Subject: Survey aircraft, 30 a year

Hello,

We survey pipelines and pasture in country without airstrips. We need a catapult-launched, fixed-wing UAV with two propellers, driven by a hydrogen fuel cell, and we would buy 30 a year.

It carries a 2.5 kg instrument on a VESA 75 pattern (four M4). Our flying permit is written for a 4.2 m span and a take-off mass of 7.5 kg, instrument included. We cruise at 80 km/h and want 200 km from one fill, plus five minutes at 110 km/h to get home against wind. It works in dry weather from -40 to +40 C.

Our catapult pulls a towing ring under the belly. It takes aircraft of up to 15 kg, lets go at 13 m/s and peaks at 4 g. The aircraft must be able to come down in a small clearing, also when main power has failed, and the instrument must see no more than 15 g. Our hydrogen stations fill to 300 bar, and our chargers are for 44.4 V packs.

Between sites it travels in a trailer that measures 3.5 x 1.6 x 1.2 m inside. Two people rig it in the field.

The builder is a small light-fabrication workshop. It has no laminating room, and at this volume there is no money for metal moulds. We aim at 9,000 euros for the airframe and its assembly, without the bought equipment.

Please tell us early if any of these figures cannot be held together.

Regards,
Head of flight operations

**Design reasoning**

**The mass sum does not close**

The bought equipment (fuel cell, cylinder, motors, battery, parachute and the rest) comes to about 4.3 kg. With the instrument that leaves 7.5 - 4.3 - 2.5 = 0.7 kg for a 4.2 m airframe, which I cannot build. I estimate 8.6 kg empty and 11.1 kg loaded, and size everything for 11.1 kg (109 N):

- Flight: 4 g for gusts and pull-ups.
- Launch: 11.1 x 4 x 9.81 = 436 N at the hook.
- Canopy opening: 5 g assumed, so 272 N in each of two bridle legs. Open at once at 80 km/h, it would pull 302 x 3.2 x 2.2 = 2,130 N, or 20 g; that the slider prevents this is to be drop-tested.
- Top speed: 110 km/h, a dynamic pressure of 572 Pa.

A 2.0 m² wing at a lift coefficient of 1.2 stalls at 8.6 m/s, well under the catapult's 13.

Your permit must be rewritten for the weighed take-off mass before the first flight: can you obtain that? The changes I ask for here and below are not in the model yet; of them, the permit, the start and the filling in frost, the airbag's vent, the lowest survey height and a backup feed for the control surfaces' servos hold up the release of the series.

**Where the weight and the cuts go**

| Choice | Alternative | Why it loses |
|---|---|---|
| Instrument under the wing, cylinder in the nose | The reverse | Flying without the instrument would move the balance 2.5 x 549 / 8.6 = 160 mm |
| Propellers ahead of the wing | Behind it | 0.64 kg moved 630 mm aft shifts the balance 36 mm; only about 40 mm of stability is there |
| Wing in three panels, joints 700 mm out | Two halves | Bending at the joint is 51 N m a g at the root, 21 at 700 mm |
| Thin formed skin on ribs and foam | Solid foam wing | 0.08 m³ at 30 kg/m³ is 2.4 kg before any spar |
| Canopy and airbag | Canopy and foam skids | Stopping from 5 m/s at 15 g takes 85 mm of crush, so skids over 100 mm deep would hang in the airflow |

**A wing without laminating**

The skins are ABS, 0.25 mm thick: 4 m² weigh about 1 kg, where 1 mm sheet would weigh 4. Sheet this thin carries little, so XPS foam of 1.5 to 3 mm backs it and carbon does the work. Skins are bonded on at 45 C, so they stay taut up to there; sun at +40 C can heat them past it. At -40 C the tension, held both ways, is about 85 K x 90e-6 x 2.3 GPa / (1 - 0.35) = 27 MPa. ABS yields near 40, but routed corners raise the stress, so lined panels are to be tested hot and cold.

Two 10 x 1 mm carbon caps, 62 mm apart at the root, see 51 / 0.062 / 10 = 82 MPa a g, or 330 MPa at 4 g. Carbon tubes of 35 and 36 mm behind the web take the torsion. The 35 mm tube is also the panel joiner, with 180 mm engagement: 21 N m on 461 mm³ is 46 MPa a g. A drag pin behind it stops the panel turning. The root rib and the joint ribs have crossed braces, because they pass that torque on.

**A fuselage full of holes**

Hatches for service, instrument, airbag and parachute interrupt the shell. Six carbon longerons run past them, and a 40 mm carbon tube carries the tail. Plywood frames tie these together. The wing sits on a 3 mm plywood saddle with four M5 bolts and two 6 mm dowels.

**Torque on each axis**

| Axis | Needs | Has |
|---|---|---|
| Propeller, 15 x 10 inch, 9,000 rpm | 1.6 N m (power coefficient 0.045) | 2.1 peak, 1.2 lasting |
| Aileron, 20 degrees, 110 km/h | 572 x 0.082 x 0.103 x 0.2 = 0.97 N m | 0.8 x 1.6 = 1.28 peak, 0.56 lasting |
| Elevator half, 20 degrees | 572 x 0.036 x 0.113 x 0.2 = 0.47 N m | as aileron |
| Rudder, 25 degrees | 572 x 0.060 x 0.113 x 0.25 = 0.97 N m | at least 1.28 peak |
| Parachute latch | 89 N x 0.55 (friction, both faces of the arm) x 10.4 mm = 0.51 N m | 0.8 peak |

Full aileron or rudder at top speed, and 9,000 rpm, are therefore for short use only. At -40 C the air is 24% denser: the propeller needs 2.0 N m, aileron and rudder 1.2. That is too near the peaks for estimated coefficients, so all three are to be measured. Motors drive directly. Each surface turns on a 6 mm tube in plastic bushes, worked by a thin servo, a 5.5 mm arm and an 8 mm horn inside the skin.

**Coming down in a clearing**

A coil spring, 162 N cocked, throws the packed canopy out with (162 + 29) / 2 x 0.0946 m = 9 J. Its push on the hatch is 162 x 93 / 169 = 89 N at the catch. A roof over the latch arm takes that, not the servo's shaft. The 3.2 m² canopy, at a drag coefficient of 2.2, brings 11.1 kg down at 5 m/s.

A blower then fills an 82 litre airbag under the belly. Its vent opens at 4 kPa, so the force is about 4,000 x 0.35 x 0.85 = 1,190 N, or 10.9 g. As drawn it is more, probably past the 15 g allowed: at 5 m/s the bag displaces 1.5 m³/s, and the vent's 200 cm² pass about 1.0 at 4 kPa. It needs some 300 cm², not in the model yet. A separate backup supply works latch and blower when the main bus is dead. Foam skids serve belly landings.

**Hydrogen, power and frost**

A 3 litre cylinder at 300 bar holds about 62 g: 62 x 33 Wh x 0.5 = 1.0 kWh. Cruise takes an estimated 350 W, so I chose a 400 W stack; 15 W of heaters and the converter's loss eat into the rest, so cruise power must be measured. The 12-cell, 1.3 Ah buffer battery gives 97 A at 75 C, against 90 A with both motors at full power: too close on a catalogue rating, so a load test must show it.

The regulator's relief device and the purge valve are piped overboard, and air sweeps the bay from nose to wing. The valve is normally closed and shuts if the bus fails.

Heated jackets keep the batteries warm. A slide under the stack, set before flight, returns 60% of its warm air: 0.4 x -40 + 0.6 x 35 = +5 C at the inlet.

**What each piece is made of**

| Pieces | Material | Process | What it asks |
|---|---|---|---|
| Skins, shells, hatches | ABS | vacuum forming, routing, paint | open halves, round corners |
| Ribs, webs, frames, decks | aircraft plywood, 1 to 3 mm | laser | flat, half laps and tabs |
| Nacelles, spinners, ducts, blocks, sockets | PA12 | powder printing | walls near 1 mm, many functions in one piece |
| Firewalls, hook | aluminium 6061-T6 | milling | two set-ups |
| Hubs, drag pins | aluminium 6061-T6 | turning | bar sizes |
| Horns, backplates, hatch spine | aluminium 6061-T6 | laser, drilling | flat outlines |
| Pushrods | stainless spring steel 301 | bending | one radius |
| Caps, tubes, longerons | carbon | bought stock | constant section |
| Pads, cradles, skids | foam | laser | constant section |
| Servo and controller covers | ABS | laser, paint | flat outlines |
| Torque tubes | aluminium 6061-T6 | sawing, drilling | stock tube |
| Ejector spring | spring steel | coiling, zinc flake | round wire |
| Power board | FR4 | etching, placing, varnish | flat board |

At 30 a year none of these needs a metal mould.

**Wiring and hoses**

Motor current runs from the battery through an 80 A slow fuse, a current sensor and a removable arming plug to the wing root. Wing leads pass through the ribs, with a six-pin plug at each panel joint. Tail leads run inside the boom tube. Wing and tail leads are laid before the skins close.

**Building and servicing it**

1. Build ribs, webs, tubes and control surfaces; fit servos; close the skins.
2. Bond on the nacelles and screw in the motors.
3. Build frames, floor and parachute bay; close the lined half shells round them.
4. Close the boom, bond in the fin, add the tailplane.
5. Install stack, cylinder, battery and avionics through the top hatch.
6. Bolt on the centre panel, slide on the outer panels, and lock each with one screw.
7. Fit airbag, hatches and propellers; the arming plug goes in last.

The inlet duct is screwed down, so the stack can slide forward and out. The control surfaces' servos sit behind taped covers.

**Check against the brief**

| Target | Verdict |
|---|---|
| Take-off mass 7.5 kg | Missed: about 11.1 kg, adhesive and wiring not counted; the loads are to be reworked for the weighed mass |
| Span 4.2 m | Met: 4,200 mm |
| 2.5 kg on VESA 75 | Pattern met: four 4.5 mm holes on 75 mm; the mounts' hold in a landing is to be tested |
| 200 km a fill | To be tested: 1,000 / 350 x 80 is about 230 km, some 8 km less with the dash at 110 km/h, and less again for the heaters and the converter's loss |
| 110 km/h for five minutes | To be tested: about 910 W; 58 Wh covers the missing 510 W for under 7 minutes |
| -40 to +40 C, dry | Missed for a start from cold, the rest to be tested: in frost the stack has to be warmed indoors, with the cylinder's hand valve shut. Its purge valve lets out hydrogen, so it must be started outside, and that start at -40 C is to be tested too. How to warm it in the field has still to be worked out |
| Catapult | Mass met, 11.1 of 15 kg; speed met, 13 m/s over a stall at 8.6; hook and keels to be pull-tested at 436 N |
| Clearing, 15 g, power failed | Missed, probably, with the vent as drawn; missed for openings below some 140 m, where the bag does not fill, and for reaching a clearing with the main bus dead, when the control surfaces have no power. Otherwise to be tested, with its aim at a clearing: about 10.9 g on a full bag with the larger vent, and from 140 m each m/s of wind carries it 28 m |
| 300 bar, 44.4 V | Met by rating: 300 bar cylinder, 12 x 3.7 = 44.4 V. Open in frost: filled to 300 bar at -40 C, it reaches some 300 x 293 / 233 = 377 bar indoors. Can your stations fill to less in the cold? |
| Trailer | Met in 3.5 x 1.6 x 1.2 m: fuselage 3,109 mm long and 880 high, centre panel 1,400, outer panels 1,582 |
| Rigged by two people | To be tested: two outer panels to slide on, one lock screw each |
| 30 a year, 9,000 euros | Not costed: parts and hours have to be priced before release; formed sheet, laser-cut plywood and bought carbon stock serve it |

Weak spots that stay open:

- The airbag takes 27 s to fill, about 140 m of descent. Lower openings land harder. The autopilot must therefore be set to keep surveys above that height, plus what the canopy needs to open. Does your permit allow it? Many end at 120 m. To fly lower, a faster, heavier blower and a stronger backup supply must be worked out.
- With the main bus dead the control surfaces cannot be moved, so the canopy brings the aircraft down wherever it then is. To steer it to a clearing, a backup feed for their servos must be worked out.
- I estimate aileron reversal near 145 km/h and divergence near 165. Flutter is not worked out and needs a ground vibration test.
- The balance point is only about 8% of the chord ahead of neutral; stability has to be worked out on weighed parts.
- When the aircraft leans on a wing tip after a belly landing, a blade that stopped low can touch the ground. Folding blades, or a stop that parks them level, must be worked out.
- The skins dent. Lift it under the spar or at the boom's frames.

design.py (build123d, millimetres) builds the pieces and their assembly, and ends with product, the parts list, where each made piece names the folder of its shop programs. Its other words: bodies: what moves as one, the first standing still; joins: how the copies of a body hold; joints: a tree, each at 0 in the pose drawn; stops: copies that meet at the end of a range; loops: pins that close a linkage; springs: their two ends; cables: drawn only; order: each copy with the way it comes from, and how far; show: about six seconds of the product at work; yearly: how many are made in a year; spec: the ratings, loads, sizes and flows of such a product; drives: what moves each axis; tools: tool points with their payload; balances: it walks, flies, swims or balances. Part 1 of 7:

FILE: design.py
"""Twin-motor hydrogen-electric fixed-wing UAV, 4.2 m span. X runs along the wing, Y aft, Z up."""
import math
from bisect import bisect
from collections import namedtuple

from build123d import *


# ---------------------------------------------------------------- stock and fits
SKIN, POD_WALL, BOOM_WALL, CHUTE_HATCH_WALL, COVER_T = 0.25, 0.25, 0.25, 0.45, 0.5
LINING_T, MEDIUM_LINING_T, THIN_LINING_T, BELLY_LINING_T = 3, 2, 1.5, 6  # rigid foam: pod and centre panel's back; pod's rear and outer panels' backs; other skins; belly hatches
LINING_DENSITY, LINING_GAP = 30, 1  # kg/m3; to a frame, tape or longeron
RIB_T, PLATE_T, FRAME_T, HEAVY_T = 1, 1.5, 2, 3
TUBE_WALL = 0.5  # of the carbon tubes
TAPE_W, NARROW_TAPE_W, TAPE_T, RIB_NOSE = 15, 10, 0.12, 7  # glass tape behind the seams; the ribs stop short of it
NYLON_WALL = 0.8
GLUE = 0.1  # bond line
PARTING, FLAP_PARTING = GLUE / 2, 3 * GLUE / 4  # from the chord plane to a skin's edge; a control skin's is trimmed by hand
LEAD_IN = 0.3
PLAY = 0.2  # of a tab in its slot
SEAM = 0.6  # gap round a hatch
CORNER, WIDE_CORNER = 1.6, 6.5  # routed corners, a little over the 3 and 12 mm cutters' radii

# ---------------------------------------------------------------- wing
HALF_SPAN, WING_KINK, PANEL_X = 2102, 2036, 700  # along the wing: tip, start of the raked tip, transport joint
WING_Z, DIHEDRAL = 233, 2.5
WING_ROOT, WING_AT_KINK, WING_TIP = (-45, 503), (148, 398), (285, 389)  # leading and trailing edge
WING_THICKNESS, WING_CAMBER = 0.12, 0.02
SPAR_Y, CAP_W, CAP_T, OUTER_CAP_T, SPAR_END = 175, 10, 1, 0.5, 2034
LINING_NOSE, TAIL_LINING_NOSE, LINING_ROOT = 45, 30, {1: 14, -1: 42}  # the foam begins so far from a leading edge, and from the root above and below
LINING_SPAR, LINING_WEB, LINING_TAIL = 2, 5, 5  # it keeps so far from a spar cap, and from a web or hinge line; it leaves a rib's tail so deep
RIB_POST, WINDOW_CORNER, BEARER_RIM = 6, 6, 7  # between a rib's lightening holes; their corners; the rim where a rib carries a motor
RIB_BRACE, BRACE_CORNER = 4, 1.5  # the crossed braces of the root rib and of the ribs at the panel joint, and their corners
RIB_RIM, WEB_RIM, WEB_HOLE_PITCH, MAIN_HOLE = 4, 4, 56, 0.6  # wood left round lightening holes; the main web's take this share of its depth
NACELLE_X, BEARER_X, BEARER_H = 537, 20, 20
CENTRE_RIBS = (250, NACELLE_X - BEARER_X, NACELLE_X + BEARER_X, PANEL_X - PLATE_T / 2)
OUTER_RIBS = (PANEL_X + PLATE_T / 2, 880, 1060, 1290, 1500, 1705, 1910, 2028)
# Sleeve and joiner run on as one torsion tube from the root to the ailerons' middle bearings: GJ 320 N m2 or more, without the skin
JOINER_D, JOINER_X, JOINER_Z = 35, (520, 1504), 7
SLEEVE_D, SOLID_WEB_X = JOINER_D + 2 * TUBE_WALL, (510, 890)  # the main web has no holes across the panel joint
JOINER_Y = SPAR_Y + PLATE_T / 2 + GLUE + SLEEVE_D / 2
LEAD_CROSSING = (148, 31)  # the aileron's lead passes through the main web and over the tube
DRAG_PIN_D, DRAG_PIN_L, DRAG_PIN_EDGE, DRAG_PIN_Y, DRAG_PIN_Z, DRAG_BLOCK_L, DRAG_BLOCK_H = 8, 40, 1, 322, 9, 16, 14
PANEL_PLUG, PANEL_PLUG_Y = (16, 8, 10), 260  # six-pin plug: long, wide, deep
ROOT_PLUG, ROOT_PLUG_Y = (30, 10, 28), 120  # two power and four signal pins
BLOCK_X, BLOCK_W, BLOCK_D, BLOCK_OFF, BLOCK_PITCH = 26, 24, 12, 12, 12  # wing bolt blocks
BLOCK_FOOT, BLOCK_H, BLOCK_PEG, BOLT_INSERT_L, DOWEL_D, DOWEL_L = 26, 52, (4, 40), 8, 6, 24  # the dowels lead the root plugs' pins by 8
BRIDLE_D, BRIDLE_EYE_D, BRIDLE_EYE_Z, BRIDLE_SLOT = 3, 4.5, 18, (25, 19)  # the parachute hangs on the front blocks
FAIRLEAD_R, FAIRLEAD_Y, FAIRLEAD_W, FAIRLEAD_H, FAIRLEAD_CHEEK = 7.5, 165, 8.4, 24, (1.2, 4)

# ---------------------------------------------------------------- tail
TAIL_Z, TAIL_HALF_SPAN, TAIL_KINK = 512, 424, 388
TAIL_ROOT, TAIL_AT_KINK, TAIL_TIP = (1640, 2060), (1835, 2110), (2000, 2112)
TAIL_THICKNESS, FIN_THICKNESS = 0.12, 0.1
FIN_FOOT, FIN_TOP, FIN_ROOT, FIN_TIP = 214, 880, (1595, 2098), (1885, 2080)
TAIL_RIBS, FIN_RIBS = (24, 140, 260, 382), (245, 370, 499, 620, 740, 868)
POST_D, POST_Y, POST_Z = 12, 1850, (182, 625)  # carbon fin post
TAIL_ROD_D, TAIL_ROD_Y, TAIL_ROD_L, TAIL_PIN_D, TAIL_PIN_Y, TAIL_PIN_L = 10, 1868, 530, 3, 1790, 60
TAIL_LEAD_Y, LEAD_HOLE = 1915, 9
TAIL_BLOCK_W, TAIL_BLOCK_TOP, TAIL_BLOCK_FOOT, TAIL_BLOCK_WALL, TAIL_BLOCK_WEB = 30, 20, (18, 1), 2, 1.6  # along the rod, up the post; wide and thick

# ---------------------------------------------------------------- control surfaces and their linkages
AILERON_Y, AILERON_X, AILERON_DROOP = 355, (1100, 1900), 3.5  # the droop follows the wing's mean line
TAIL_HINGE_Y, ELEVATOR_X = 1975, (60, 375)
LOWER_RUDDER_Z, UPPER_RUDDER_Z = (285, 490), (534, 860)
AILERON_RANGE, ELEVATOR_RANGE, RUDDER_RANGE = (-12, 20), (-20, 20), (-25, 25)
COVE, LIP, END_GAP = 22, 5, 1.2  # hinge line to rear web and to the skins' edge; gap at each end
SHAFT_D, SHAFT_WALL, SHAFT_IN, SHAFT_OUT = 6, 0.5, 11.5, 4
BUSH_D, BUSH_L, BUSH_FLANGE_D, BUSH_FLANGE_T = 8, 4, 12, 1
COLLAR_D, COLLAR_L, COLLAR_FLANGE = 9, 12, (18, 1.5)
MID_HINGE_X, MID_LUG, MID_FOOT, MID_NOTCH = OUTER_RIBS[4], (3, 12), (16, 22, 1.5), (7, 7.5)  # the aileron's third bearing
RIBLET_TAB, ROD_NOTCH = 8, (-26, -12, -4)
HORN_R, HORN_T, HORN_HUB, HORN_EYE, HORN_X = 8, 5, 11, 5, -10
ROD_D, ROD_L, ROD_BEND, ROD_LEG, ROD_X = 2.5, 65, 5, 12, -15.2
KEEPER_D, KEEPER_BORE, KEEPER_T = 5.5, 2.42, 0.3
SERVO, SERVO_SHAFT_OFF, SERVO_X = (31, 30, 10), 7, -1.5  # thin wing servo: along its shaft, wide, thick
SERVO_EAR, SERVO_EAR_T, SERVO_HOLES = 7, 2, 37
ARM_R, ARM_L, ARM_T, ARM_W, SPLINE_D = 5.5, 13, 2.5, 5, 5  # arm to horn 1 : 1.45, and 1 : 1.6 at 20 degrees
SERVO_FRAME_W, SERVO_FRAME_T, SERVO_FOOT, SERVO_WALL, SERVO_RIB = 22, 1.8, (40, 7), 1.2, (2, 7)
SERVO_WINDOW, SERVO_WINDOW_AT, COVER_LAP = (52, 50), (10, -73), 4
SERVO_RELIEF = (26, 36)  # in the tail's foam, behind a servo frame's ribs

# ---------------------------------------------------------------- propulsion
NACELLE_R, NACELLE_WALL, NACELLE_FRONT, NACELLE_TAPER, NACELLE_END_R = 31, NYLON_WALL, -142, (20, 80), 18
NACELLE_LIP = (48, 0.7)  # where it runs out on the wing's back: wide, high
NACELLE_RING_Y, NACELLE_RING_R, NACELLE_RIM = -62, 17, (2.4, 4)  # the bearers' ring; the bead inside its mouth: thick, long
FIREWALL_Y, FIREWALL_T, FIREWALL_HUB, FIREWALL_ARM, FIREWALL_BORE = -67, 5, 34, 8, 10
FIREWALL_SEAT, FIREWALL_SHOULDER = 3, 1.4  # the nacelle's wall there, and its step
FIREWALL_R = NACELLE_R - FIREWALL_SEAT - GLUE
FIREWALL_FILLET, FIREWALL_THREAD = 3.5, 6
MOTOR_D, MOTOR_L, MOTOR_BASE, MOTOR_PCD, MOTOR_SHAFT_D, MOTOR_SHAFT_L = 50, 54, 9, 25, 6, 8  # 4120 outrunner
LEAD_OUT_R, LEAD_OUT_W, LEAD_GAP = 23, 14, 42
HUB_Y, HUB_D, HUB_L, HUB_BORE_L, HUB_FLANGE, ROTOR_END = FIREWALL_Y - FIREWALL_T - MOTOR_L, 18, 17.5, 10, (32, 2.5), 4
STUD_D, STUD_L, STUD_PLAIN, STUD_TAP = 8, 33, 12, 9
DRIVE_PIN_D, DRIVE_PIN_L, DRIVE_PIN_PITCH = 2, 24, 13
BACKPLATE_R, BACKPLATE_T = 29.5, 1.5
BACKPLATE_HOLE, BACKPLATE_PCD, BACKPLATE_HOLES = 13, 39, 6
PROP_R, PROP_PITCH, PROP_HUB_D, PROP_HUB_L, PROP_ANGLE = 190.5, 254, 24, 16, 52  # 15 x 10 inch
BLADE = [(7, 13, 10), (33, 14, 8), (55, 26, 5.5), (80, 36, 4.5), (105, 39, 4), (130, 35, 3.2), (155, 27, 2.4), (175, 18, 1.7), (PROP_R, 8, 1)]  # radius, chord, thickness
SPINNER_Y, SPINNER_L, SPINNER_WALL, SPINNER_SLOT, SPINNER_SEAT = -143, 79, 0.9, 17, 36.2
SPINNER_PEG_D, SPINNER_LUG = 3, (1.5, 5)  # a lug carries each peg: thick over the peg and at the wall
ESC, ESC_Y, ESC_TRAY_Z, ESC_WINDOW = (28, 60, 13), 124, 12, (32, 70)

# ---------------------------------------------------------------- pod and boom
NOSE, TAIL_END, BOOM_Y, NOSE_CAP_Y, TAIL_CAP_Y = -797, 2312, 900, -780, 2285
CAP_WALL, CAP_TIP = 1.2, 6  # the end caps are hollow behind a solid tip
FUSELAGE = [(NOSE, 0, 80), (-740, 41, 84), (-670, 61, 90), (-550, 82, 101), (-350, 102, 114), (-100, 110, 121), (150, 108, 123), (400, 101, 130),
            (650, 84, 147), (900, 62, 169), (1200, 45, 186), (1550, 36, 195), (1900, 29, 202), (2150, 22, 209), (2260, 15, 212), (TAIL_END, 0, 213)]  # station, radius, centre height
NOSE_FRAME_Y, CRADLE_FRAME_Y, BAY_FRAME_Y, STACK_FRAME_Y = -662, -558.5, -240, -70  # front faces
FRONT_FRAME_Y, REAR_FRAME_Y, LATCH_FRAME_Y, HINGE_FRAME_Y, BOOM_FRAMES_Y = 70, 398, 505, 712, (1200, 1520)
FRAME_RIM, RAIL_W, TAB_W = 10, 8, 16
FLOOR_Z, FLOOR_NOSE_W, FLOOR_FRONT_W, FLOOR_W, FLOOR_DUCT_W = 36, 52, 68, 100, 120
SERVICE_SILL, PAYLOAD_SILL, CHUTE_SILL, CHUTE_HATCH_Y = 135, 52, 200, (511, 680)
DECK_Y, SERVICE_FORMER_Y, PAYLOAD_FORMER_Y, TONGUE_L = -147, -380, 230, 3.5
LUG, HATCH_HOLE = (12, 13, 9), 3.6
# Air sweeps the hydrogen bay from the nose, through the crown of the stack frame, to vents under the wing, where no rain falls
VENT_D, NOSE_VENTS_Y, WING_VENTS_Y, WING_VENTS_ANGLE, CROWN_VENT = 8, (-715, -695), (0, 20), 48, (13, 224, 5)
SADDLE_Z, SADDLE_GAP = 195, 0.8
BEAMS_Y, BEAM_Z, BEAM_TONGUE = (151, 170.5, 308), (150, 183, 206), 116  # beside the wing bolts: feet, underside, top
LONGERON_D, SILL_LONGERON_D, LOWER_LONGERON_D, LOWER_LONGERON_ANGLE = 6, 5, 8, 55  # the lower pair lies so far round from the belly
Longeron = namedtuple("Longeron", "d span level")  # a level one has a height
UPPER_LONGERON = Longeron(LONGERON_D, (STACK_FRAME_Y, BOOM_FRAMES_Y[0] + FRAME_T), SADDLE_Z - GLUE - LONGERON_D / 2)
SILL_LONGERON = Longeron(SILL_LONGERON_D, (CRADLE_FRAME_Y, REAR_FRAME_Y + FRAME_T), SERVICE_SILL - 7)
LOWER_LONGERON = Longeron(LOWER_LONGERON_D, (CRADLE_FRAME_Y, BOOM_FRAMES_Y[0] + FRAME_T), 0)
SKID_W, CRUSH_W = 25, 20
SKIDS = {"Belly skid": (-520, -222, 6, 0), "Middle skid": (24, 69, 0, 0), "Rear skid": (402, 472, 16, 21)}  # from, to, the sole's height at both ends
HOOK_Y, HOOK_Z, HOOK_L, HOOK_T, HOOK_SHANK, HOOK_FINGER, HOOK_BODY_Z = -24, 3, 48, 4, 12, (28, 4.5), (14, 31)  # above the skids' soles
HOOK_BOLTS = [(HOOK_Y + 10, 25), (HOOK_Y + HOOK_L - 10, 25)]
BOOM_TUBE_D, BOOM_TUBE_Z, COUPLER_LAP = 40, 200, 12  # carbon core of the boom, GJ 480 N m2
PITOT_D, PITOT_L, PITOT_Z, STATIC_AT, STATIC_BARB = 3, 42, 80, (-625, -20), 8  # the static ports: station, degrees above level

# ---------------------------------------------------------------- equipment
CYLINDER_R, CYLINDER_Z, CYLINDER_Y, CYLINDER_DOME, NECK_D, NECK_L = 66, 108, (-556, -244), 48, 30, 18
REGULATOR_D, REGULATOR_SPAN, REGULATOR_OFF, REGULATOR_PORT = 38, (-24, 36), 20, 24  # upright: its ends about the neck's axis, its axis ahead of the neck, its ports' reach
RELIEF_Z, GAUGE_Z, HOSE_D, SMALL_HOSE_D, HOSE_AT, PURGE_Y = -16, 26, 6, 4.5, (-74, 108), -104
CRADLE_Y, CRADLE_T, CRADLE_H, STRAP_Y, STRAP_W, STRAP_T = (-495, -305), 10, 10, (-460, -340), 20, 1
BATTERY, BATTERY_PLUG_X, PAD_T, CYLINDER_PAD = (74, 38, 76), 26, 4, 40
JACKET_T, JACKET_GRIP, JACKET_FOOT, STRAP_SLOT = 3, 0.5, 4, 3  # the batteries' heated jackets: thick as fitted, squeezed; the main one ends so far above the battery's foot
MAIN_FUSE, MAIN_FUSE_AT, BRANCH_FUSE, BRANCH_FUSE_AT, HEATER_FUSE_AT = (14, 30), (60, -575, 116), (12, 18, 10), (58, 112), (-56, 112)
STACK, STACK_AIR, STACK_Y, DUCT_L, THROAT, MOUTH = (136, 88, 88), 100, -130, 44, (98, 40), (92, 35)
DUCT_SCREW, DUCT_EAR, STACK_SEAT = (45, -226), (10, 1.2), 14
SLIDE_Z, SLIDE_L, SLIDE_RUNNER, SLIDE_GRIP = 24, 55, (6, 1.6), (2, 6, 14)  # the winter slide; its runners: wide, thick; its grip: thick, long, lowest point
SLIDE_PAD_L, SLIDE_PAD_SQUEEZE = 18, 1
BOARD, BOARD_CORNER, BOARD_AT, BOARD_HOLES, BOARD_STAND = (90, 70, 1.6), 3, (-46, -111), (82, 62), 9
BOARD_PLUGS = {"bus": (-30, 24), "fuel cell": (-30, -24), "valve": (-8, -28), "avionics": (39, 0)}
TRAY, TRAY_AT, GEL_PAD = (84, 70), (49, -111), (12, 12, 5)
PAYLOAD_PLATE, PAYLOAD_Y, ISOLATOR, ISOLATOR_THREAD, ISOLATOR_PITCH = (116, 170), 160, (10, 15), 4, (96, 150)
SNUBBER_AT, SNUBBER, SNUBBER_HOLE = (48, 162), (4.5, 3.2, 20), 7  # a spacer with a washer 2 under the plate
XT90_SOCKET, XT90_PLUG = (22, 11, 20), (21, 10, 12)
ARMING_X, ARMING_Z, ARMING_WINDOW, FRAME_LUG = 97, 106, (24, 38), (75, 18)  # room for finger and thumb; the frame's lugs: inner end, height
SWITCH, SWITCH_KNOB, SWITCH_SLOT, SWITCH_TRAVEL = (20, 10, 14), (6, 6, 5), 3, 4  # long, wide, deep; the knob stands out of a slot so deep
SWITCH_AT, SWITCH_WINDOW = (84, 150), 24  # its back and its height; the height of the recess for a finger
CHUTE_Y, TUBE_R, TUBE_Z, TUBE_FLANGE, PACK_R = 600, 48, 76, 5.5, 45.5
SPRING_WIRE, SPRING_D, SPRING_FITTED, SPRING_FREE, SPRING_COILS = 2.8, 47.5, 29.5, 145, 5  # 162 N cocked, 9 J: the pack leaves at 6.8 m/s, and its pilot chute keeps it over the fin
CHUTE_HINGE, NECK_R, NECK_T, SPINE_W, SPINE_Z, CHUTE_OPEN, LATCH_OPEN = (693, 224), 20, 4, 5, 222, 100, 90
HINGE_PIN_D, HINGE_PIN_L, HINGE_EYE_D, LATCH_Z, NECK_SWEEP = 3, 20, 3.1, 198, 115
TUBE_FLOOR, DISH, PISTON_SKIRT, PISTON_PLAY, RING_T = 1.2, 8, 30, 0.6, 1.5
PISTON_LUG, PISTON_LUG_DROP, GROOVE_DEPTH = (10, 6), 2, 3  # three lugs, wide and high, run in grooves outside the bore
LATCH_ROOF = (14, 1.2, 5.4, 11)  # over the latch's arm: wide at its neck, thick at its edge, past the shaft, thick at its root
LATCH_RIB = (ARM_L + 1, 1.8, 28)  # on each side of the arm: inner face from the shaft, thick, past the shaft
LATCH_FOOT = (11, 1, (18, 32))  # at a rib's toe: wide, thick, from and to behind the shaft
CATCH_TIP, CATCH_RAKE = 7.8, 0.6  # from the latch's shaft; its foot lies so much further back. It swings 2 clear of the roof
BRIDLE_NOTCH, CHECK_CORD_D, CHECK_EYE, CHECK_FEET = 8, 3, (660, 226.2), (34, 646)
AIRBAG, AIRBAG_DECK_Z, AIRBAG_DECK_W, AIRBAG_NECK_D, BLOWER = (96, 86, 30), 88, 108, 14, (42, 42, 20)  # the bag as packed
AIRBAG_KEEL_TOP, AIRBAG_KEEL_RAKE, AIRBAG_TONGUE, AIRBAG_EYE, MAGNET = 54, 3, (37, 43), (480, 47), (3, 10, 2)
TAIL_PLUG_AT, PAYLOAD_PLUG_AT, POWER_MODULE_AT, LEAK_SENSOR_AT = (-50, 170), (-88, ARMING_Z), (82, 105), (-28, 215)  # on their frames
RECEIVER_AT, BACKUP_CELL_AT, AIRSPEED_SENSOR_Y = (48, 175), (0, 76), -585
STACK_CONTROL, STACK_CONTROL_AT, GNSS_Y = (76, 40, 18), (0, 110), 368
AUTOPILOT, RADIO, RECEIVER, BACKUP_CELL = (39, 54, 17), (28, 50, 10), (30, 18, 8), (48, 20, 16)
VALVE, POWER_MODULE, LEAK_SENSOR, AIRSPEED_SENSOR, GNSS = (20, 16, 26), (26, 33, 12), (18, 14, 8), (22, 22, 12), (42, 12)

# ---------------------------------------------------------------- standard parts
CAP_HEAD = {3: (5.5, 3, 2.5), 5: (8.5, 5, 4)}  # ISO 4762: across, high, key
BUTTON_HEAD = {2.5: (4.7, 1.4, 1.5, True), 3: (5.7, 1.65, 2, True)}  # ISO 7380
PAN_HEAD = {2.2: (4.2, 1.8, 1.5, True), 2.9: (5.5, 2.4, 2, True)}  # tapping screws
SPRING_PIN_D, SPRING_PIN_L, SPRING_PIN_WALL, SPRING_PIN_CHAMFER, SPRING_PIN_SLOT = 2, 10, 0.4, 0.45, 0.24  # ISO 8752
M3_WASHER, M3_LARGE_WASHER, M5_WASHER, M8_WASHER = (7, 3.2, 0.5), (9, 3.2, 0.8), (15, 5.3, 1), (16, 8.4, 1.6)  # ISO 7089, ISO 7093, ISO 7093, ISO 7089

FLOOR_TOP = FLOOR_Z + FRAME_T
PISTON_TOP, PISTON_DISH = TUBE_Z + 2 * TUBE_FLOOR + PISTON_SKIRT, DISH + PISTON_SKIRT - SPRING_FITTED
SPRING_Z = TUBE_Z + TUBE_FLOOR - DISH
RING_Z = CHUTE_SILL + 1
PISTON_TRAVEL = RING_Z + PISTON_LUG_DROP - PISTON_TOP
WING_BOLT_Z = SADDLE_Z + HEAVY_T
MOTOR_Y = FIREWALL_Y - FIREWALL_T
PAD_TOP = FLOOR_TOP + PAD_T
BATTERY_Y, BATTERY_MIDDLE = NOSE_FRAME_Y + FRAME_T + JACKET_T + BATTERY[1] / 2, PAD_TOP + BATTERY[2] / 2
REGULATOR_Y = CYLINDER_Y[0] - NECK_L - REGULATOR_OFF
PUSHROD_L, PUSHROD_TILT = math.hypot(ROD_L, HORN_R - ARM_R), math.degrees(math.atan2(ARM_R - HORN_R, ROD_L))
ARMING_Y = FRONT_FRAME_Y - XT90_SOCKET[0] / 2


# ================================================================ shapes of the skin
def spline(xs, ys):
    """The natural cubic curve through the points, as a function."""
    h = [b - a for a, b in zip(xs, xs[1:])]
    m = [0.0] * len(xs)
    for _ in range(60):
        for k in range(1, len(xs) - 1):
            bend = 6 * ((ys[k + 1] - ys[k]) / h[k] - (ys[k] - ys[k - 1]) / h[k - 1])
            m[k] = (bend - h[k - 1] * m[k - 1] - h[k] * m[k + 1]) / (2 * (h[k - 1] + h[k]))

    def value(x):
        k = min(max(bisect(xs, x) - 1, 0), len(h) - 1)
        t = (x - xs[k]) / h[k]
        return (1 - t) * ys[k] + t * ys[k + 1] - h[k] ** 2 / 6 * t * (1 - t) * ((2 - t) * m[k] + (1 + t) * m[k + 1])
    return value


def steps(a, b, count):
    return [a + (b - a) * k / count for k in range(count + 1)]


def crowded(tip, a, b, count):
    """Stations from a to b that lie closer together toward a tip."""
    return [tip + (b - tip) * t ** 3 for t in steps(((a - tip) / (b - tip)) ** (1 / 3), 1, count)]


def blend(a, b, t):
    return tuple(p + (q - p) * t for p, q in zip(a, b))


def wing_edges(x):
    if x > WING_KINK:
        return blend(WING_AT_KINK, WING_TIP, (x - WING_KINK) / (HALF_SPAN - WING_KINK))
    t = x / WING_KINK
    return blend(WING_ROOT, WING_AT_KINK, t ** 4)[0], blend(WING_ROOT, WING_AT_KINK, t ** 3)[1]


def tail_edges(x):
    if x > TAIL_KINK:
        return blend(TAIL_AT_KINK, TAIL_TIP, (x - TAIL_KINK) / (TAIL_HALF_SPAN - TAIL_KINK))
    return blend(TAIL_ROOT, TAIL_AT_KINK, x / TAIL_KINK)


def fin_edges(x):
    return blend(FIN_ROOT, FIN_TIP, (x - FIN_FOOT) / (FIN_TOP - FIN_FOOT))


# A flying surface lies with its span along X and its chord along Y; side 1 is above the chord plane, side -1 below.
Surface = namedtuple("Surface", "edges thickness camber hinge")
WING = Surface(wing_edges, WING_THICKNESS, WING_CAMBER, AILERON_Y)
TAILPLANE = Surface(tail_edges, TAIL_THICKNESS, 0, TAIL_HINGE_Y)
FIN = Surface(fin_edges, FIN_THICKNESS, 0, TAIL_HINGE_Y)
Flap = namedtuple("Flap", "surface start end")
AILERON, ELEVATOR = Flap(WING, *AILERON_X), Flap(TAILPLANE, *ELEVATOR_X)
LOWER_RUDDER, UPPER_RUDDER = Flap(FIN, *LOWER_RUDDER_Z), Flap(FIN, *UPPER_RUDDER_Z)


def height(surface, x, y, side):
    """From the chord plane to the outside: NACA four-digit thickness on a parabolic mean line. Side 0 leaves the camber out."""
    lead, trail = surface.edges(x)
    u = min(max((y - lead) / (trail - lead), 0), 1)
    half = 5 * surface.thickness * (0.2969 * math.sqrt(u) - 0.126 * u - 0.3516 * u ** 2 + 0.2843 * u ** 3 - 0.1036 * u ** 4)
    return (trail - lead) * (half + side * 4 * surface.camber * u * (1 - u))


def rise(surface, x, y, side):
    return math.atan2(height(surface, x, y, side) - height(surface, x, y - 0.01, side), 0.01)


def room(surface, x, y, side, inset=SKIN + GLUE):
    return height(surface, x, y, side) - inset / math.cos(rise(surface, x, y, side))


def mean_line(surface, x, y):
    return (height(surface, x, y, 1) - height(surface, x, y, -1)) / 2


def runs_out(surface, x, side, inset, left=0):
    """The place near the trailing edge where the room inside has closed to `left`."""
    a, b = sum(surface.edges(x)) / 2, surface.edges(x)[1]
    for _ in range(40):
        a, b = ((a + b) / 2, b) if room(surface, x, (a + b) / 2, side, inset) > left else (a, (a + b) / 2)
    return a


def smooth(points):
    return Edge.make_spline([Vector(p) for p in points], parameters=list(range(len(points))))


def foil(surface, x, side, inset=0, end=None, at=None):
    """One side of the section at x, from the leading edge aft to `end`; a skin runs from bond line to bond line."""
    lead, at = surface.edges(x)[0], x if at is None else at
    last = (end, side * room(surface, x, end, side, inset)) if end else (runs_out(surface, x, side, inset, PARTING), side * PARTING)
    points = [(at, lead + inset, 0 if end else side * PARTING)]
    for turn in steps(0, math.pi / 2, 14)[1:-1]:
        y = lead + (last[0] - lead) * (1 - math.cos(turn))
        a = rise(surface, x, y, side)
        points.append((at, y + inset * math.sin(a), side * (height(surface, x, y, side) - inset * math.cos(a))))
    return [smooth([*points, (at, *last)])]


def flap_foil(flap, x, side, inset=0, left=FLAP_PARTING, at=None):
    """One side of a control surface's section, about its hinge line: a round nose, then the parent's section."""
    surface, at = flap.surface, x - flap.start if at is None else at
    a = -rise(surface, x, surface.hinge, 0)
    r = height(surface, x, surface.hinge, 0) * math.cos(a) - inset
    nose = [(at, -r * math.cos(t), side * r * math.sin(t)) for t in steps(math.asin(FLAP_PARTING / r) if left == FLAP_PARTING else 0, math.pi / 2 + a, 2)]
    aft = steps(surface.hinge + nose[-1][1], runs_out(surface, x, 0, inset, left), 5)
    flank = [nose[-1], *((at, y - surface.hinge, side * room(surface, x, y, 0, inset)) for y in aft[1:-1]), (at, aft[-1] - surface.hinge, side * left)]
    return [Edge.make_three_point_arc(*nose), smooth(flank)]


def closed(one, other):
    """Two runs of edges, joined at both ends."""
    ends = [(one[-1] @ 1, other[-1] @ 1), (other[0] @ 0, one[0] @ 0)]
    return Wire([*one, *other, *(Edge.make_line(a, b) for a, b in ends if (a - b).length > 1e-6)])


_square = spline([row[0] for row in FUSELAGE], [row[1] ** 2 for row in FUSELAGE])
centre = spline([row[0] for row in FUSELAGE], [row[2] for row in FUSELAGE])


def radius(y, inset=0):
    outer = lambda at: math.sqrt(max(_square(at), 0))
    return outer(y) - inset * math.hypot(1, outer(y + 0.5) - outer(y - 0.5))


def half_width(y, z, inset=POD_WALL + GLUE):
    return math.sqrt(max(radius(y, inset) ** 2 - (z - centre(y)) ** 2, 0))


def flank(y, inset):
    """The +X half of the fuselage's section."""
    r, z = radius(y, inset), centre(y)
    return [Edge.make_three_point_arc((GLUE, y, z + r), (r, y, z), (GLUE, y, z - r))]


def crown(y, inset, sill, side):
    """The fuselage's section above (side 1) or below (side -1) a sill."""
    w = half_width(y, sill, inset)
    return [Edge.make_three_point_arc((-w, y, sill), (0, y, centre(y) + side * radius(y, inset)), (w, y, sill))]


def seam_arc(y, inset, side):
    """The fuselage's section across its upper (side 1) or lower (side -1) seam."""
    r = radius(y, inset)
    z = centre(y) + side * math.sqrt(r ** 2 - (TAPE_W / 2) ** 2)
    return [Edge.make_three_point_arc((-TAPE_W / 2, y, z), (0, y, centre(y) + side * r), (TAPE_W / 2, y, z))]


def wall_at(y):
    return POD_WALL if y < BOOM_Y + 3 * COUPLER_LAP else BOOM_WALL


def longeron_at(longeron, y):
    """The middle (x, z) of a port longeron, which lies along the shell."""
    inset, angle = wall_at(y) + GLUE + longeron.d / 2, math.radians(LOWER_LONGERON_ANGLE)
    if longeron.level:
        return half_width(y, longeron.level, inset), longeron.level
    return radius(y, inset) * math.sin(angle), centre(y) - radius(y, inset) * math.cos(angle)


def hoop(y, inset):
    return Wire.make_circle(radius(y, inset), Plane((0, y, centre(y)), (1, 0, 0), (0, 1, 0)))


def fuselage_plug(y0, y1, inset):
    return Solid.make_loft([hoop(y, inset) for y in steps(y0, y1, 2)])


# A formed shell: its section at a station and an inset, the stations of each smooth stretch, and its wall.
Formed = namedtuple("Formed", "section stretches wall")
CENTRE_STATIONS = [steps(-3, PANEL_X - GLUE, 6)]
OUTER_STATIONS = [steps(PANEL_X + GLUE, WING_KINK, 12), steps(WING_KINK, HALF_SPAN, 4)]
TAIL_STATIONS = [[GLUE, TAIL_KINK], [TAIL_KINK, TAIL_HALF_SPAN]]
FIN_STATIONS = [[FIN_FOOT, FIN_TOP]]


def fixed_skin(surface, stations, side):
    return Formed(lambda x, inset: foil(surface, x, side, inset), stations, SKIN)


def flap_skin(flap, side):
    return Formed(lambda x, inset: flap_foil(flap, x, side, inset), [steps(flap.start + END_GAP, flap.end - END_GAP, 5)], SKIN)


def airbag_sill(y):
    """It rises with the belly, so that the opening keeps the width with which the payload's ends."""
    return centre(y) - math.sqrt(radius(y) ** 2 - half_width(REAR_FRAME_Y, PAYLOAD_SILL, 0) ** 2)


def hatch_skin(y0, y1, sill, side, count, wall=POD_WALL):
    return Formed(lambda y, inset: crown(y, inset, sill + side * SEAM, side), [steps(y0 + SEAM, y1 - SEAM, count)], wall)


POD = Formed(flank, [crowded(NOSE, NOSE_CAP_Y + GLUE, BOOM_Y - GLUE, 36)], POD_WALL)
BOOM = Formed(flank, [crowded(TAIL_END, TAIL_CAP_Y - GLUE, BOOM_Y + GLUE, 28)[::-1]], BOOM_WALL)
SERVICE_Y, PAYLOAD_BAY_Y, AIRBAG_BAY_Y = (NOSE_FRAME_Y + FRAME_T, STACK_FRAME_Y), (FRONT_FRAME_Y + FRAME_T, REAR_FRAME_Y), (REAR_FRAME_Y + FRAME_T, LATCH_FRAME_Y)
SERVICE_HATCH = hatch_skin(*SERVICE_Y, SERVICE_SILL, 1, 16)
PAYLOAD_HATCH = hatch_skin(*PAYLOAD_BAY_Y, PAYLOAD_SILL, -1, 6)
AIRBAG_HATCH = Formed(lambda y, inset: crown(y, inset, airbag_sill(y) - SEAM, -1), [steps(REAR_FRAME_Y + SEAM, LATCH_FRAME_Y - SEAM, 3)], POD_WALL)
CHUTE_HATCH = hatch_skin(*CHUTE_HATCH_Y, CHUTE_SILL, 1, 4, CHUTE_HATCH_WALL)


def lofted(shell):
    return [Solid.make_loft([closed(shell.section(s, 0), shell.section(s, shell.wall)) for s in stretch]) for stretch in shell.stretches]


# ================================================================ places
def opposite(place, symmetry="x"):
    """The place of the starboard (-X) copy, for a piece that is symmetric across its own X, Y or Z, or is mirrored across X."""
    plane = Plane(place)
    origin, x, z = (Vector(-v.X, v.Y, v.Z) for v in (plane.origin, plane.x_dir, plane.z_dir))
    return Plane(origin, -x if symmetry == "x" else x, -z if symmetry == "z" else z).location


def both(place, symmetry="x"):
    return [place, opposite(place, symmetry)]


AT_WING = Location((0, 0, WING_Z), (0, -DIHEDRAL, 0))
AT_TAIL = Location((0, 0, TAIL_Z))
AT_FIN = Location((0, 0, 0), (0, -90, 0))
AT_NACELLE = AT_WING * Pos(NACELLE_X, 0, 0)
FORWARD, AFT, DOWN, OUTWARD, INWARD = Rot(90, 0, 0), Rot(-90, 0, 0), Rot(180, 0, 0), Rot(0, 90, 0), Rot(0, -90, 0)  # turn a piece's +Z that way
_ends = [Vector(x, AILERON_Y, mean_line(WING, x, AILERON_Y)) for x in AILERON_X]
AT_AILERON = AT_WING * Plane(_ends[0], _ends[1] - _ends[0], (_ends[1] - _ends[0]).cross(Vector(0, 1, 0))).location
AT_ELEVATOR = AT_TAIL * Pos(ELEVATOR.start, TAIL_HINGE_Y, 0)
AT_RUDDER = AT_FIN * Pos(LOWER_RUDDER.start, TAIL_HINGE_Y, 0)
AT_UPPER_RUDDER = AT_FIN * Pos(UPPER_RUDDER.start, TAIL_HINGE_Y, 0)
AT_AILERON_BODY = AT_AILERON * Rot(-AILERON_DROOP, 0, 0)
AT_PROPELLER = AT_NACELLE * FORWARD * Rot(0, 0, PROP_ANGLE - DIHEDRAL)  # +Z forward, X along the blades


def web_y(surface):
    """The middle of the rear web."""
    return surface.hinge - COVE - RIB_T / 2


def under(surface, x, y):
    """A place on the lower skin, with its Z pointing out."""
    dx, dy = (height(surface, x + a, y + b, -1) - height(surface, x - a, y - b, -1) for a, b in ((0.5, 0), (0, 0.5)))
    return Plane((x, y, -height(surface, x, y, -1) - GLUE / 4), (1, 0, -dx), (-dx, -dy, -1)).location


def on_frame(y, x, z, way):
    """A place on a frame's front (FORWARD) or rear (AFT) face."""
    return Pos(x, y + FRAME_T * (way is AFT), z) * way


def on_shell(y, angle, hand=1):
    """A place on the pod's outside, `angle` above level, with its Z pointing out."""
    def spot(at):
        return Vector(hand * radius(at) * math.cos(math.radians(angle)), at, centre(at) + radius(at) * math.sin(math.radians(angle)))
    along, out = (spot(y + 0.5) - spot(y - 0.5)).normalized(), spot(y) - Vector(0, y, centre(y))
    return Plane(spot(y), along, out - along * along.dot(out)).location


def skin_level(y, side, inset, reach):
    """The fuselage's top or belly over `reach` before and behind y: the innermost point inside, the outermost outside."""
    levels = [centre(at) + side * radius(at, inset) for at in (y - reach, y + reach)]
    return (min if (side > 0) == (inset > 0) else max)(levels)


# ================================================================ plain features
class Block(BasePartObject):
    """A box between two values on each axis."""
    def __init__(self, x, y, z, mode=Mode.ADD):
        size = [abs(b - a) for a, b in (x, y, z)]
        super().__init__(Solid.make_box(*size, Plane((min(x), min(y), min(z)))), align=None, mode=mode)


class Rod(BasePartObject):
    """A round bar from one point to another."""
    def __init__(self, d, start, end, mode=Mode.ADD):
        along = Vector(end) - Vector(start)
        super().__init__(Solid.make_cylinder(d / 2, along.length, Plane(start, z_dir=along)), align=None, mode=mode)


class Patch(BaseSketchObject):
    """A rectangle between two values on each axis, with round corners of radius r."""
    def __init__(self, x, y, r=0, mode=Mode.ADD):
        face = Face.make_rect(abs(x[1] - x[0]), abs(y[1] - y[0]), Plane((sum(x) / 2, sum(y) / 2, 0)))
        super().__init__(face.fillet_2d(r, face.vertices()) if r else face, mode=mode)


class Disc(BaseSketchObject):
    """A circle of diameter d about a point."""
    def __init__(self, d, x=0, y=0, mode=Mode.ADD):
        super().__init__(Face(Wire.make_circle(d / 2, Plane((x, y, 0)))), mode=mode)


CUT, KEEP = Mode.SUBTRACT, Mode.INTERSECT
FAR = 200


def about(middle, size):
    return middle - size / 2, middle + size / 2


def wide(size):
    return about(0, size)


def band(xs, low, high):
    """The face between two curves."""
    return Face(closed([smooth([(x, low(x)) for x in xs])], [smooth([(x, high(x)) for x in xs])]))


def section_face(upper, lower):
    return Plane.YZ.to_local_coords(Face(closed(upper, lower)))


# ================================================================ skins and shells
def hinge_notch(flap):
    with BuildSketch() as notch:
        Patch((flap.start, flap.end), (flap.surface.hinge - LIP, flap.surface.hinge + FAR), CORNER)
    return notch.sketch


def servo_window(flap):
    with BuildSketch() as window:
        Patch(about(flap.start + SERVO_WINDOW_AT[0], SERVO_WINDOW[0]), about(flap.surface.hinge + SERVO_WINDOW_AT[1], SERVO_WINDOW[1]), 5)
    return window.sketch


def controller_window():
    with BuildSketch() as window:
        Patch(about(NACELLE_X, ESC_WINDOW[0]), about(ESC_Y, ESC_WINDOW[1]), 5)
    return window.sketch


LOCK_SCREW_X = PANEL_X - PLATE_T - DRAG_BLOCK_L / 2
NACELLE_GAP = about(NACELLE_X, 2 * BEARER_X + 4)


def centre_cuts(side):
    lead, trail = wing_edges(0)
    mitre = [(side * height(WING, 0, y, side) * math.tan(math.radians(DIHEDRAL)) + 0.15, y) for y in (lead + (trail - lead) * t ** 2 for t in steps(0, 1, 8))]
    with BuildSketch() as cuts:
        Polygon((-20, lead - 20), (0.15, lead - 20), *mitre, (0.15, trail + 20), (-20, trail + 20), align=None)
        Patch(NACELLE_GAP, (lead - 20, lead + 13), CORNER)  # behind the nacelle
        if side > 0:  # the bridle leaves here
            Patch(wide(BRIDLE_SLOT[0]), (SPAR_Y - CAP_W / 2 - BRIDLE_SLOT[1], SPAR_Y - CAP_W / 2), CORNER)
        else:  # openings in the underside
            add(controller_window())
            Patch((-15, HEAVY_T / 2 + ROOT_PLUG[1] + 1), about(ROOT_PLUG_Y, ROOT_PLUG[0] + 3), CORNER)
            for y in (SPAR_Y, web_y(WING)):
                Patch(about(BLOCK_X - 0.7, BLOCK_W + 3), (y - BLOCK_OFF - BLOCK_D / 2 - 2.5, y + 0.5), CORNER)
            Disc(8, LOCK_SCREW_X, DRAG_PIN_Y)
    return cuts.sketch


def outer_cuts(side):
    with BuildSketch() as cuts:
        add(hinge_notch(AILERON))
        if side < 0:
            add(servo_window(AILERON))
    return cuts.sketch


def tail_cuts(side):
    def fin_z(y):
        return TAIL_Z + side * height(TAILPLANE, 10, y, side)
    nose = fin_edges(TAIL_Z)[0]
    for _ in range(5):
        nose = fin_edges(fin_z(nose))[0]
    ys = [nose + (TAIL_ROOT[1] + 15 - nose) * (1 - math.cos(t)) for t in steps(0, math.pi / 2, 14)]
    root = [(0, nose - 0.5), *((height(FIN, fin_z(y), y, 1) + 0.3, y - 0.3) for y in ys[1:])]
    with BuildSketch() as cuts:
        add(Face(closed([smooth(root)], [Edge.make_line((-20, root[0][1]), (-20, root[-1][1]))])))  # to the fin's side
        add(hinge_notch(ELEVATOR))
        if side < 0:
            add(servo_window(ELEVATOR))
    return cuts.sketch


def fin_cuts(side):
    lead, trail = fin_edges(centre(POST_Y) + radius(POST_Y))
    foot = [(centre(y) + math.sqrt(radius(y) ** 2 - height(FIN, FIN_FOOT + 14, y, 1) ** 2) + 0.5, y) for y in steps(lead, trail, 12)]
    with BuildSketch() as cuts:
        with BuildLine():  # to the boom's back
            Spline(*foot)
            Polyline(foot[-1], (foot[-1][0], trail + 20), (FIN_FOOT - 20, trail + 20), (FIN_FOOT - 20, lead - 20), (foot[0][0], lead - 20), foot[0])
        make_face()
        add([hinge_notch(LOWER_RUDDER), hinge_notch(UPPER_RUDDER)])
        for d, y in ((TAIL_ROD_D + 1, TAIL_ROD_Y), (TAIL_PIN_D + 2, TAIL_PIN_Y), (LEAD_HOLE, TAIL_LEAD_Y)):
            Disc(d, TAIL_Z, y)
        if side < 0:
            add(servo_window(LOWER_RUDDER))
    return cuts.sketch


def saddle_line():
    """Where the wing's underside, with a small gap, meets the pod, in side view."""
    lead, trail = WING_ROOT
    points = []
    for t in steps(0.05, 1, 16):
        y, z = lead + (trail - 45 - lead) * t ** 2, WING_Z - 10
        for _ in range(20):
            z = WING_Z - room(WING, 0, y, -1, -SADDLE_GAP) + half_width(y, z, POD_WALL) * math.tan(math.radians(DIHEDRAL)) * 0.85
        points.append((y, z))
    return points


DUCTS_Y = [STACK_Y + way * (STACK[1] + DUCT_L) / 2 for way in (-1, 1)]


def belly_opening(corner):
    """For the payload hatch and, right behind it, the airbag's."""
    front, rear = PAYLOAD_BAY_Y[0], LATCH_FRAME_Y
    with BuildSketch() as opening:
        with BuildLine():
            sill = ThreePointArc(*((y, airbag_sill(y)) for y in steps(REAR_FRAME_Y, rear, 2)))
            Polyline(sill @ 1, (rear, -20), (front, -20), (front, PAYLOAD_SILL), sill @ 0)
        make_face()
        fillet([v for v in opening.vertices() if abs(v.X - REAR_FRAME_Y) > 1], corner)
    return opening.sketch


def pod_cuts(hand, corner=CORNER):
    saddle = saddle_line()
    with BuildSketch() as cuts:  # in side view
        with BuildLine():
            Spline(*saddle)
            Polyline(saddle[-1], (WING_ROOT[1] - 14, saddle[-1][1] + 0.5), (WING_ROOT[1] + 4, WING_Z + 2), (WING_ROOT[1] + 4, WING_Z + 30),
                     (WING_ROOT[0] - 8, WING_Z + 30), (WING_ROOT[0] - 8, WING_Z + 6), saddle[0])
        make_face()
        fillet(cuts.vertices(), WIDE_CORNER)
        Patch(SERVICE_Y, (SERVICE_SILL, WING_Z + 30), corner)
        Patch(CHUTE_HATCH_Y, (CHUTE_SILL, WING_Z + 30), corner)
        add(belly_opening(corner))
        for y in DUCTS_Y:
            Patch(about(y, MOUTH[1]), (-20, centre(y) - math.sqrt(radius(y) ** 2 - (MOUTH[0] / 2) ** 2)), WIDE_CORNER)
        Patch(about(HOOK_Y + HOOK_SHANK / 2, HOOK_SHANK + 14), (-20, centre(HOOK_Y) - radius(HOOK_Y) + 1.5), WIDE_CORNER)
        for z, high in ((ARMING_Z, ARMING_WINDOW[1]), (SWITCH_AT[1], SWITCH_WINDOW)) if hand > 0 else ():
            Patch((FRONT_FRAME_Y - ARMING_WINDOW[0], FRONT_FRAME_Y), about(z, high), WIDE_CORNER)
    return cuts.sketch


def pod_holes(hand):
    """Drilled in a half shell: the bay's air inlets and vents, a static port, and the outlet of the relief line (port) or the purge line (starboard)"""
    relief = math.degrees(math.asin((CYLINDER_Z + RELIEF_Z - centre(REGULATOR_Y)) / radius(REGULATOR_Y)))
    outlet = (on_shell(REGULATOR_Y, relief), HOSE_D + 0.5) if hand > 0 else (on_shell(PURGE_Y, 0, hand), SMALL_HOSE_D + 0.5)
    vents = [(on_shell(y, angle, hand), VENT_D) for ys, angle in ((NOSE_VENTS_Y, 0), (WING_VENTS_Y, WING_VENTS_ANGLE)) for y in ys]
    return [*vents, (on_shell(*STATIC_AT, hand), PITOT_D + PLAY), outlet]


def boom_cuts():
    with BuildSketch() as cuts:  # under the fin
        Patch((POST_Y - 14, web_y(FIN) + 10), (centre(POST_Y) + radius(POST_Y) - 2.4, WING_Z + 30), WIDE_CORNER)
    return cuts.sketch


SERVICE_SCREW_Y, PAYLOAD_SCREW_Y = STACK_FRAME_Y - LUG[1] / 2, PAYLOAD_BAY_Y[0] + LUG[1] / 2

BRIDLE_NOTCH_Y = CHUTE_HATCH_Y[0] + BRIDLE_NOTCH / 2 - 0.5


def round_cut(y, d=HATCH_HOLE):
    with BuildSketch() as cuts:
        Disc(d, 0, y)
    return cuts.sketch


def aileron_cuts():
    with BuildSketch() as cuts:  # for the middle bearing, under the wing's lip
        Patch(about(MID_HINGE_X - AILERON.start, MID_NOTCH[0]), (-FAR, -MID_NOTCH[1]), CORNER)
    return cuts.sketch


def formed(shell, cuts=None, view=Plane.XY, hand=1, holes=()):
    """A lofted shell, less what the router and the drill take out of it; hand -1 is its starboard twin."""
    with BuildPart() as skin:
        for stretch in lofted(shell):
            add(stretch)
        if cuts:
            extrude(view * cuts, amount=WING_Z + 30, both=True, mode=CUT, clean=False)
        if hand < 0:
            mirror(about=Plane.YZ, mode=Mode.REPLACE)
        for place, d in holes:
            with Locations(place):
                Rod(d, (0, 0, -3), (0, 0, 1), mode=CUT)
    return skin.part


def make_centre_skin(side, hand):
    return formed(fixed_skin(WING, CENTRE_STATIONS, side), centre_cuts(side), hand=hand)


def make_outer_skin(side, hand):
    return formed(fixed_skin(WING, OUTER_STATIONS, side), outer_cuts(side), hand=hand)


def make_tailplane_skin(side, hand):
    return formed(fixed_skin(TAILPLANE, TAIL_STATIONS, side), tail_cuts(side), hand=hand)


def make_fin_skin(side):
    return formed(fixed_skin(FIN, FIN_STATIONS, side), fin_cuts(side))


def make_control_skin(flap, side):
    """The section is symmetric, so the upper skin of one side is the lower skin of the other."""
    return formed(flap_skin(flap, side), aileron_cuts() if flap is AILERON else None)


def make_pod_shell(hand):
    return formed(POD, pod_cuts(hand), Plane.YZ, hand, pod_holes(hand))


def make_boom_shell(hand):
    return formed(BOOM, boom_cuts(), Plane.YZ, hand)


# Hatches, skids and covers
def make_service_hatch():
    return formed(SERVICE_HATCH, round_cut(SERVICE_SCREW_Y))


def make_payload_hatch():
    return formed(PAYLOAD_HATCH, round_cut(PAYLOAD_SCREW_Y))


def make_airbag_hatch():
    return formed(AIRBAG_HATCH)


def make_parachute_hatch():
    return formed(CHUTE_HATCH, round_cut(BRIDLE_NOTCH_Y, BRIDLE_NOTCH))


def make_skid(name):
    """A crushable runner under the belly. The middle one lies under the hook's keels and the rear one under the airbag hatch's; they keep the payload hatch off the ground."""
    y0, y1, front, rear = SKIDS[name]
    top = [(y, centre(y) - radius(y) - GLUE) for y in steps(y0, y1, 8)]
    ramp = min((y1 - y0) / 4, 40)
    with BuildPart() as skid:
        with BuildSketch(Plane.YZ):
            with BuildLine():
                Spline(*top)
                Polyline(top[-1], (y1, top[-1][1] - 3), (y1 - ramp / 2, rear), (y0 + ramp, front), (y0, top[0][1] - 3), top[0])
            make_face()
        extrude(amount=SKID_W / 2, both=True)
    return skid.part


def make_servo_cover():
    with BuildPart() as cover:
        with BuildSketch():
            RectangleRounded(SERVO_WINDOW[0] + 2 * COVER_LAP, SERVO_WINDOW[1] + 2 * COVER_LAP, 8)
        extrude(amount=COVER_T)
    return cover.part


def make_controller_cover():
    with BuildPart() as cover:
        with BuildSketch():
            RectangleRounded(ESC_WINDOW[0] + 2 * COVER_LAP, ESC_WINDOW[1] + 2 * COVER_LAP, 8)
            with GridLocations(0, 9, 1, 6):  # cooling air leaves here
                SlotOverall(ESC_WINDOW[0] - 6, 4, mode=CUT)
        extrude(amount=COVER_T)
    return cover.part


# ================================================================ seam tapes and linings
def nose_curve(surface, x, inset):
    """Round the inside of a leading edge, half a tape's width to each side."""
    sides = [foil(surface, x, side, inset)[0] for side in (-1, 1)]
    lower, upper = ([edge @ (run / edge.length) for run in steps(0, TAPE_W / 2, 4)[1:]] for edge in sides)
    return [smooth([*lower[::-1], (x, surface.edges(x)[0] + inset, 0), *upper])]


def flap_nose(flap, x):
    """The radius of a control surface's nose inside its bond line, and the angle that half a tape takes of it."""
    surface = flap.surface
    r = height(surface, x, surface.hinge, 0) * math.cos(rise(surface, x, surface.hinge, 0)) - SKIN - GLUE
    return r, NARROW_TAPE_W / 2 / r


def nose_tape(surface, x0, x1, count):
    return Formed(lambda x, inset: nose_curve(surface, x, SKIN + GLUE + inset), [steps(x0, x1, count)], TAPE_T)


def flap_tape(flap, x0, x1):
    def arc(x, inset):
        r, half = flap_nose(flap, x)
        return [Edge.make_three_point_arc(*((x - flap.start, (inset - r) * math.cos(a), (r - inset) * math.sin(a)) for a in (-half, 0, half)))]
    return Formed(arc, [steps(x0 + 2 * END_GAP, x1 - 2 * END_GAP, 4)], TAPE_T)


def fuselage_tape(y0, y1, side):
    return Formed(lambda y, inset: seam_arc(y, wall_at(y1) + GLUE + inset, side), [crowded(NOSE, y0, y1, 12) if y0 < NOSE_FRAME_Y else steps(y0, y1, 8)], TAPE_T)


WING_TAPES = {"root": nose_tape(WING, HEAVY_T, NACELLE_GAP[0] - 1, 4), "centre": nose_tape(WING, NACELLE_GAP[1] + 1, PANEL_X - 2, 2), "outer": nose_tape(WING, PANEL_X + 2, WING_KINK - 2, 12)}
TAIL_TAPES = {"Tailplane tape": nose_tape(TAILPLANE, 2, TAIL_KINK - 2, 1), "Fin tape": nose_tape(FIN, WING_Z + 3, FIN_TOP - 4, 1)}
FLAP_TAPES = {AILERON: {"Aileron tape 1": flap_tape(AILERON, AILERON.start, MID_HINGE_X - MID_NOTCH[0] / 2), "Aileron tape 2": flap_tape(AILERON, MID_HINGE_X + MID_NOTCH[0] / 2, AILERON.end)},
              ELEVATOR: {"Elevator tape": flap_tape(ELEVATOR, *ELEVATOR_X)}, LOWER_RUDDER: {"Lower rudder tape": flap_tape(LOWER_RUDDER, *LOWER_RUDDER_Z)},
              UPPER_RUDDER: {"Upper rudder tape": flap_tape(UPPER_RUDDER, *UPPER_RUDDER_Z)}}
POD_TAPES = {f"Pod tape {k}": fuselage_tape(*run) for k, run in enumerate([
    (NOSE_CAP_Y + 10, NOSE_FRAME_Y - 2, 1), (HINGE_FRAME_Y + 4, BOOM_Y - COUPLER_LAP - 2, 1), (NOSE_CAP_Y + 10, DUCTS_Y[0] - DUCT_L / 2, -1),
    (DUCTS_Y[0] + DUCT_L / 2, DUCTS_Y[1] - DUCT_L / 2, -1), (LATCH_FRAME_Y + 4, BOOM_Y - COUPLER_LAP - 2, -1)], 1)}
BOOM_TAPES = {f"Boom tape {k}": fuselage_tape(*run) for k, run in enumerate([
    (*ends, side) for ends in ((BOOM_Y + COUPLER_LAP + 2, POST_Y - 32), (TAIL_HINGE_Y, TAIL_CAP_Y - 25)) for side in (1, -1)], 1)}


def make_tape(tape, hand=1):
    """Laps both shells from inside, and is laid into the first before the second closes."""
    return formed(tape, hand=hand)


# A strip of foam behind a fixed skin: its ends along the span, its chordwise ends at a station, its thickness and its openings.
Strip = namedtuple("Strip", "surface side span ends thick cuts", defaults=[None])


def nose_ends(x):
    return wing_edges(x)[0] + LINING_NOSE, SPAR_Y - CAP_W / 2 - LINING_SPAR


def box_ends(x):
    return SPAR_Y + CAP_W / 2 + LINING_SPAR, web_y(WING) - LINING_WEB


def foam_runs_out(surface, x):
    return runs_out(surface, x, 0, SKIN + GLUE, THIN_LINING_T + LINING_TAIL / 2)
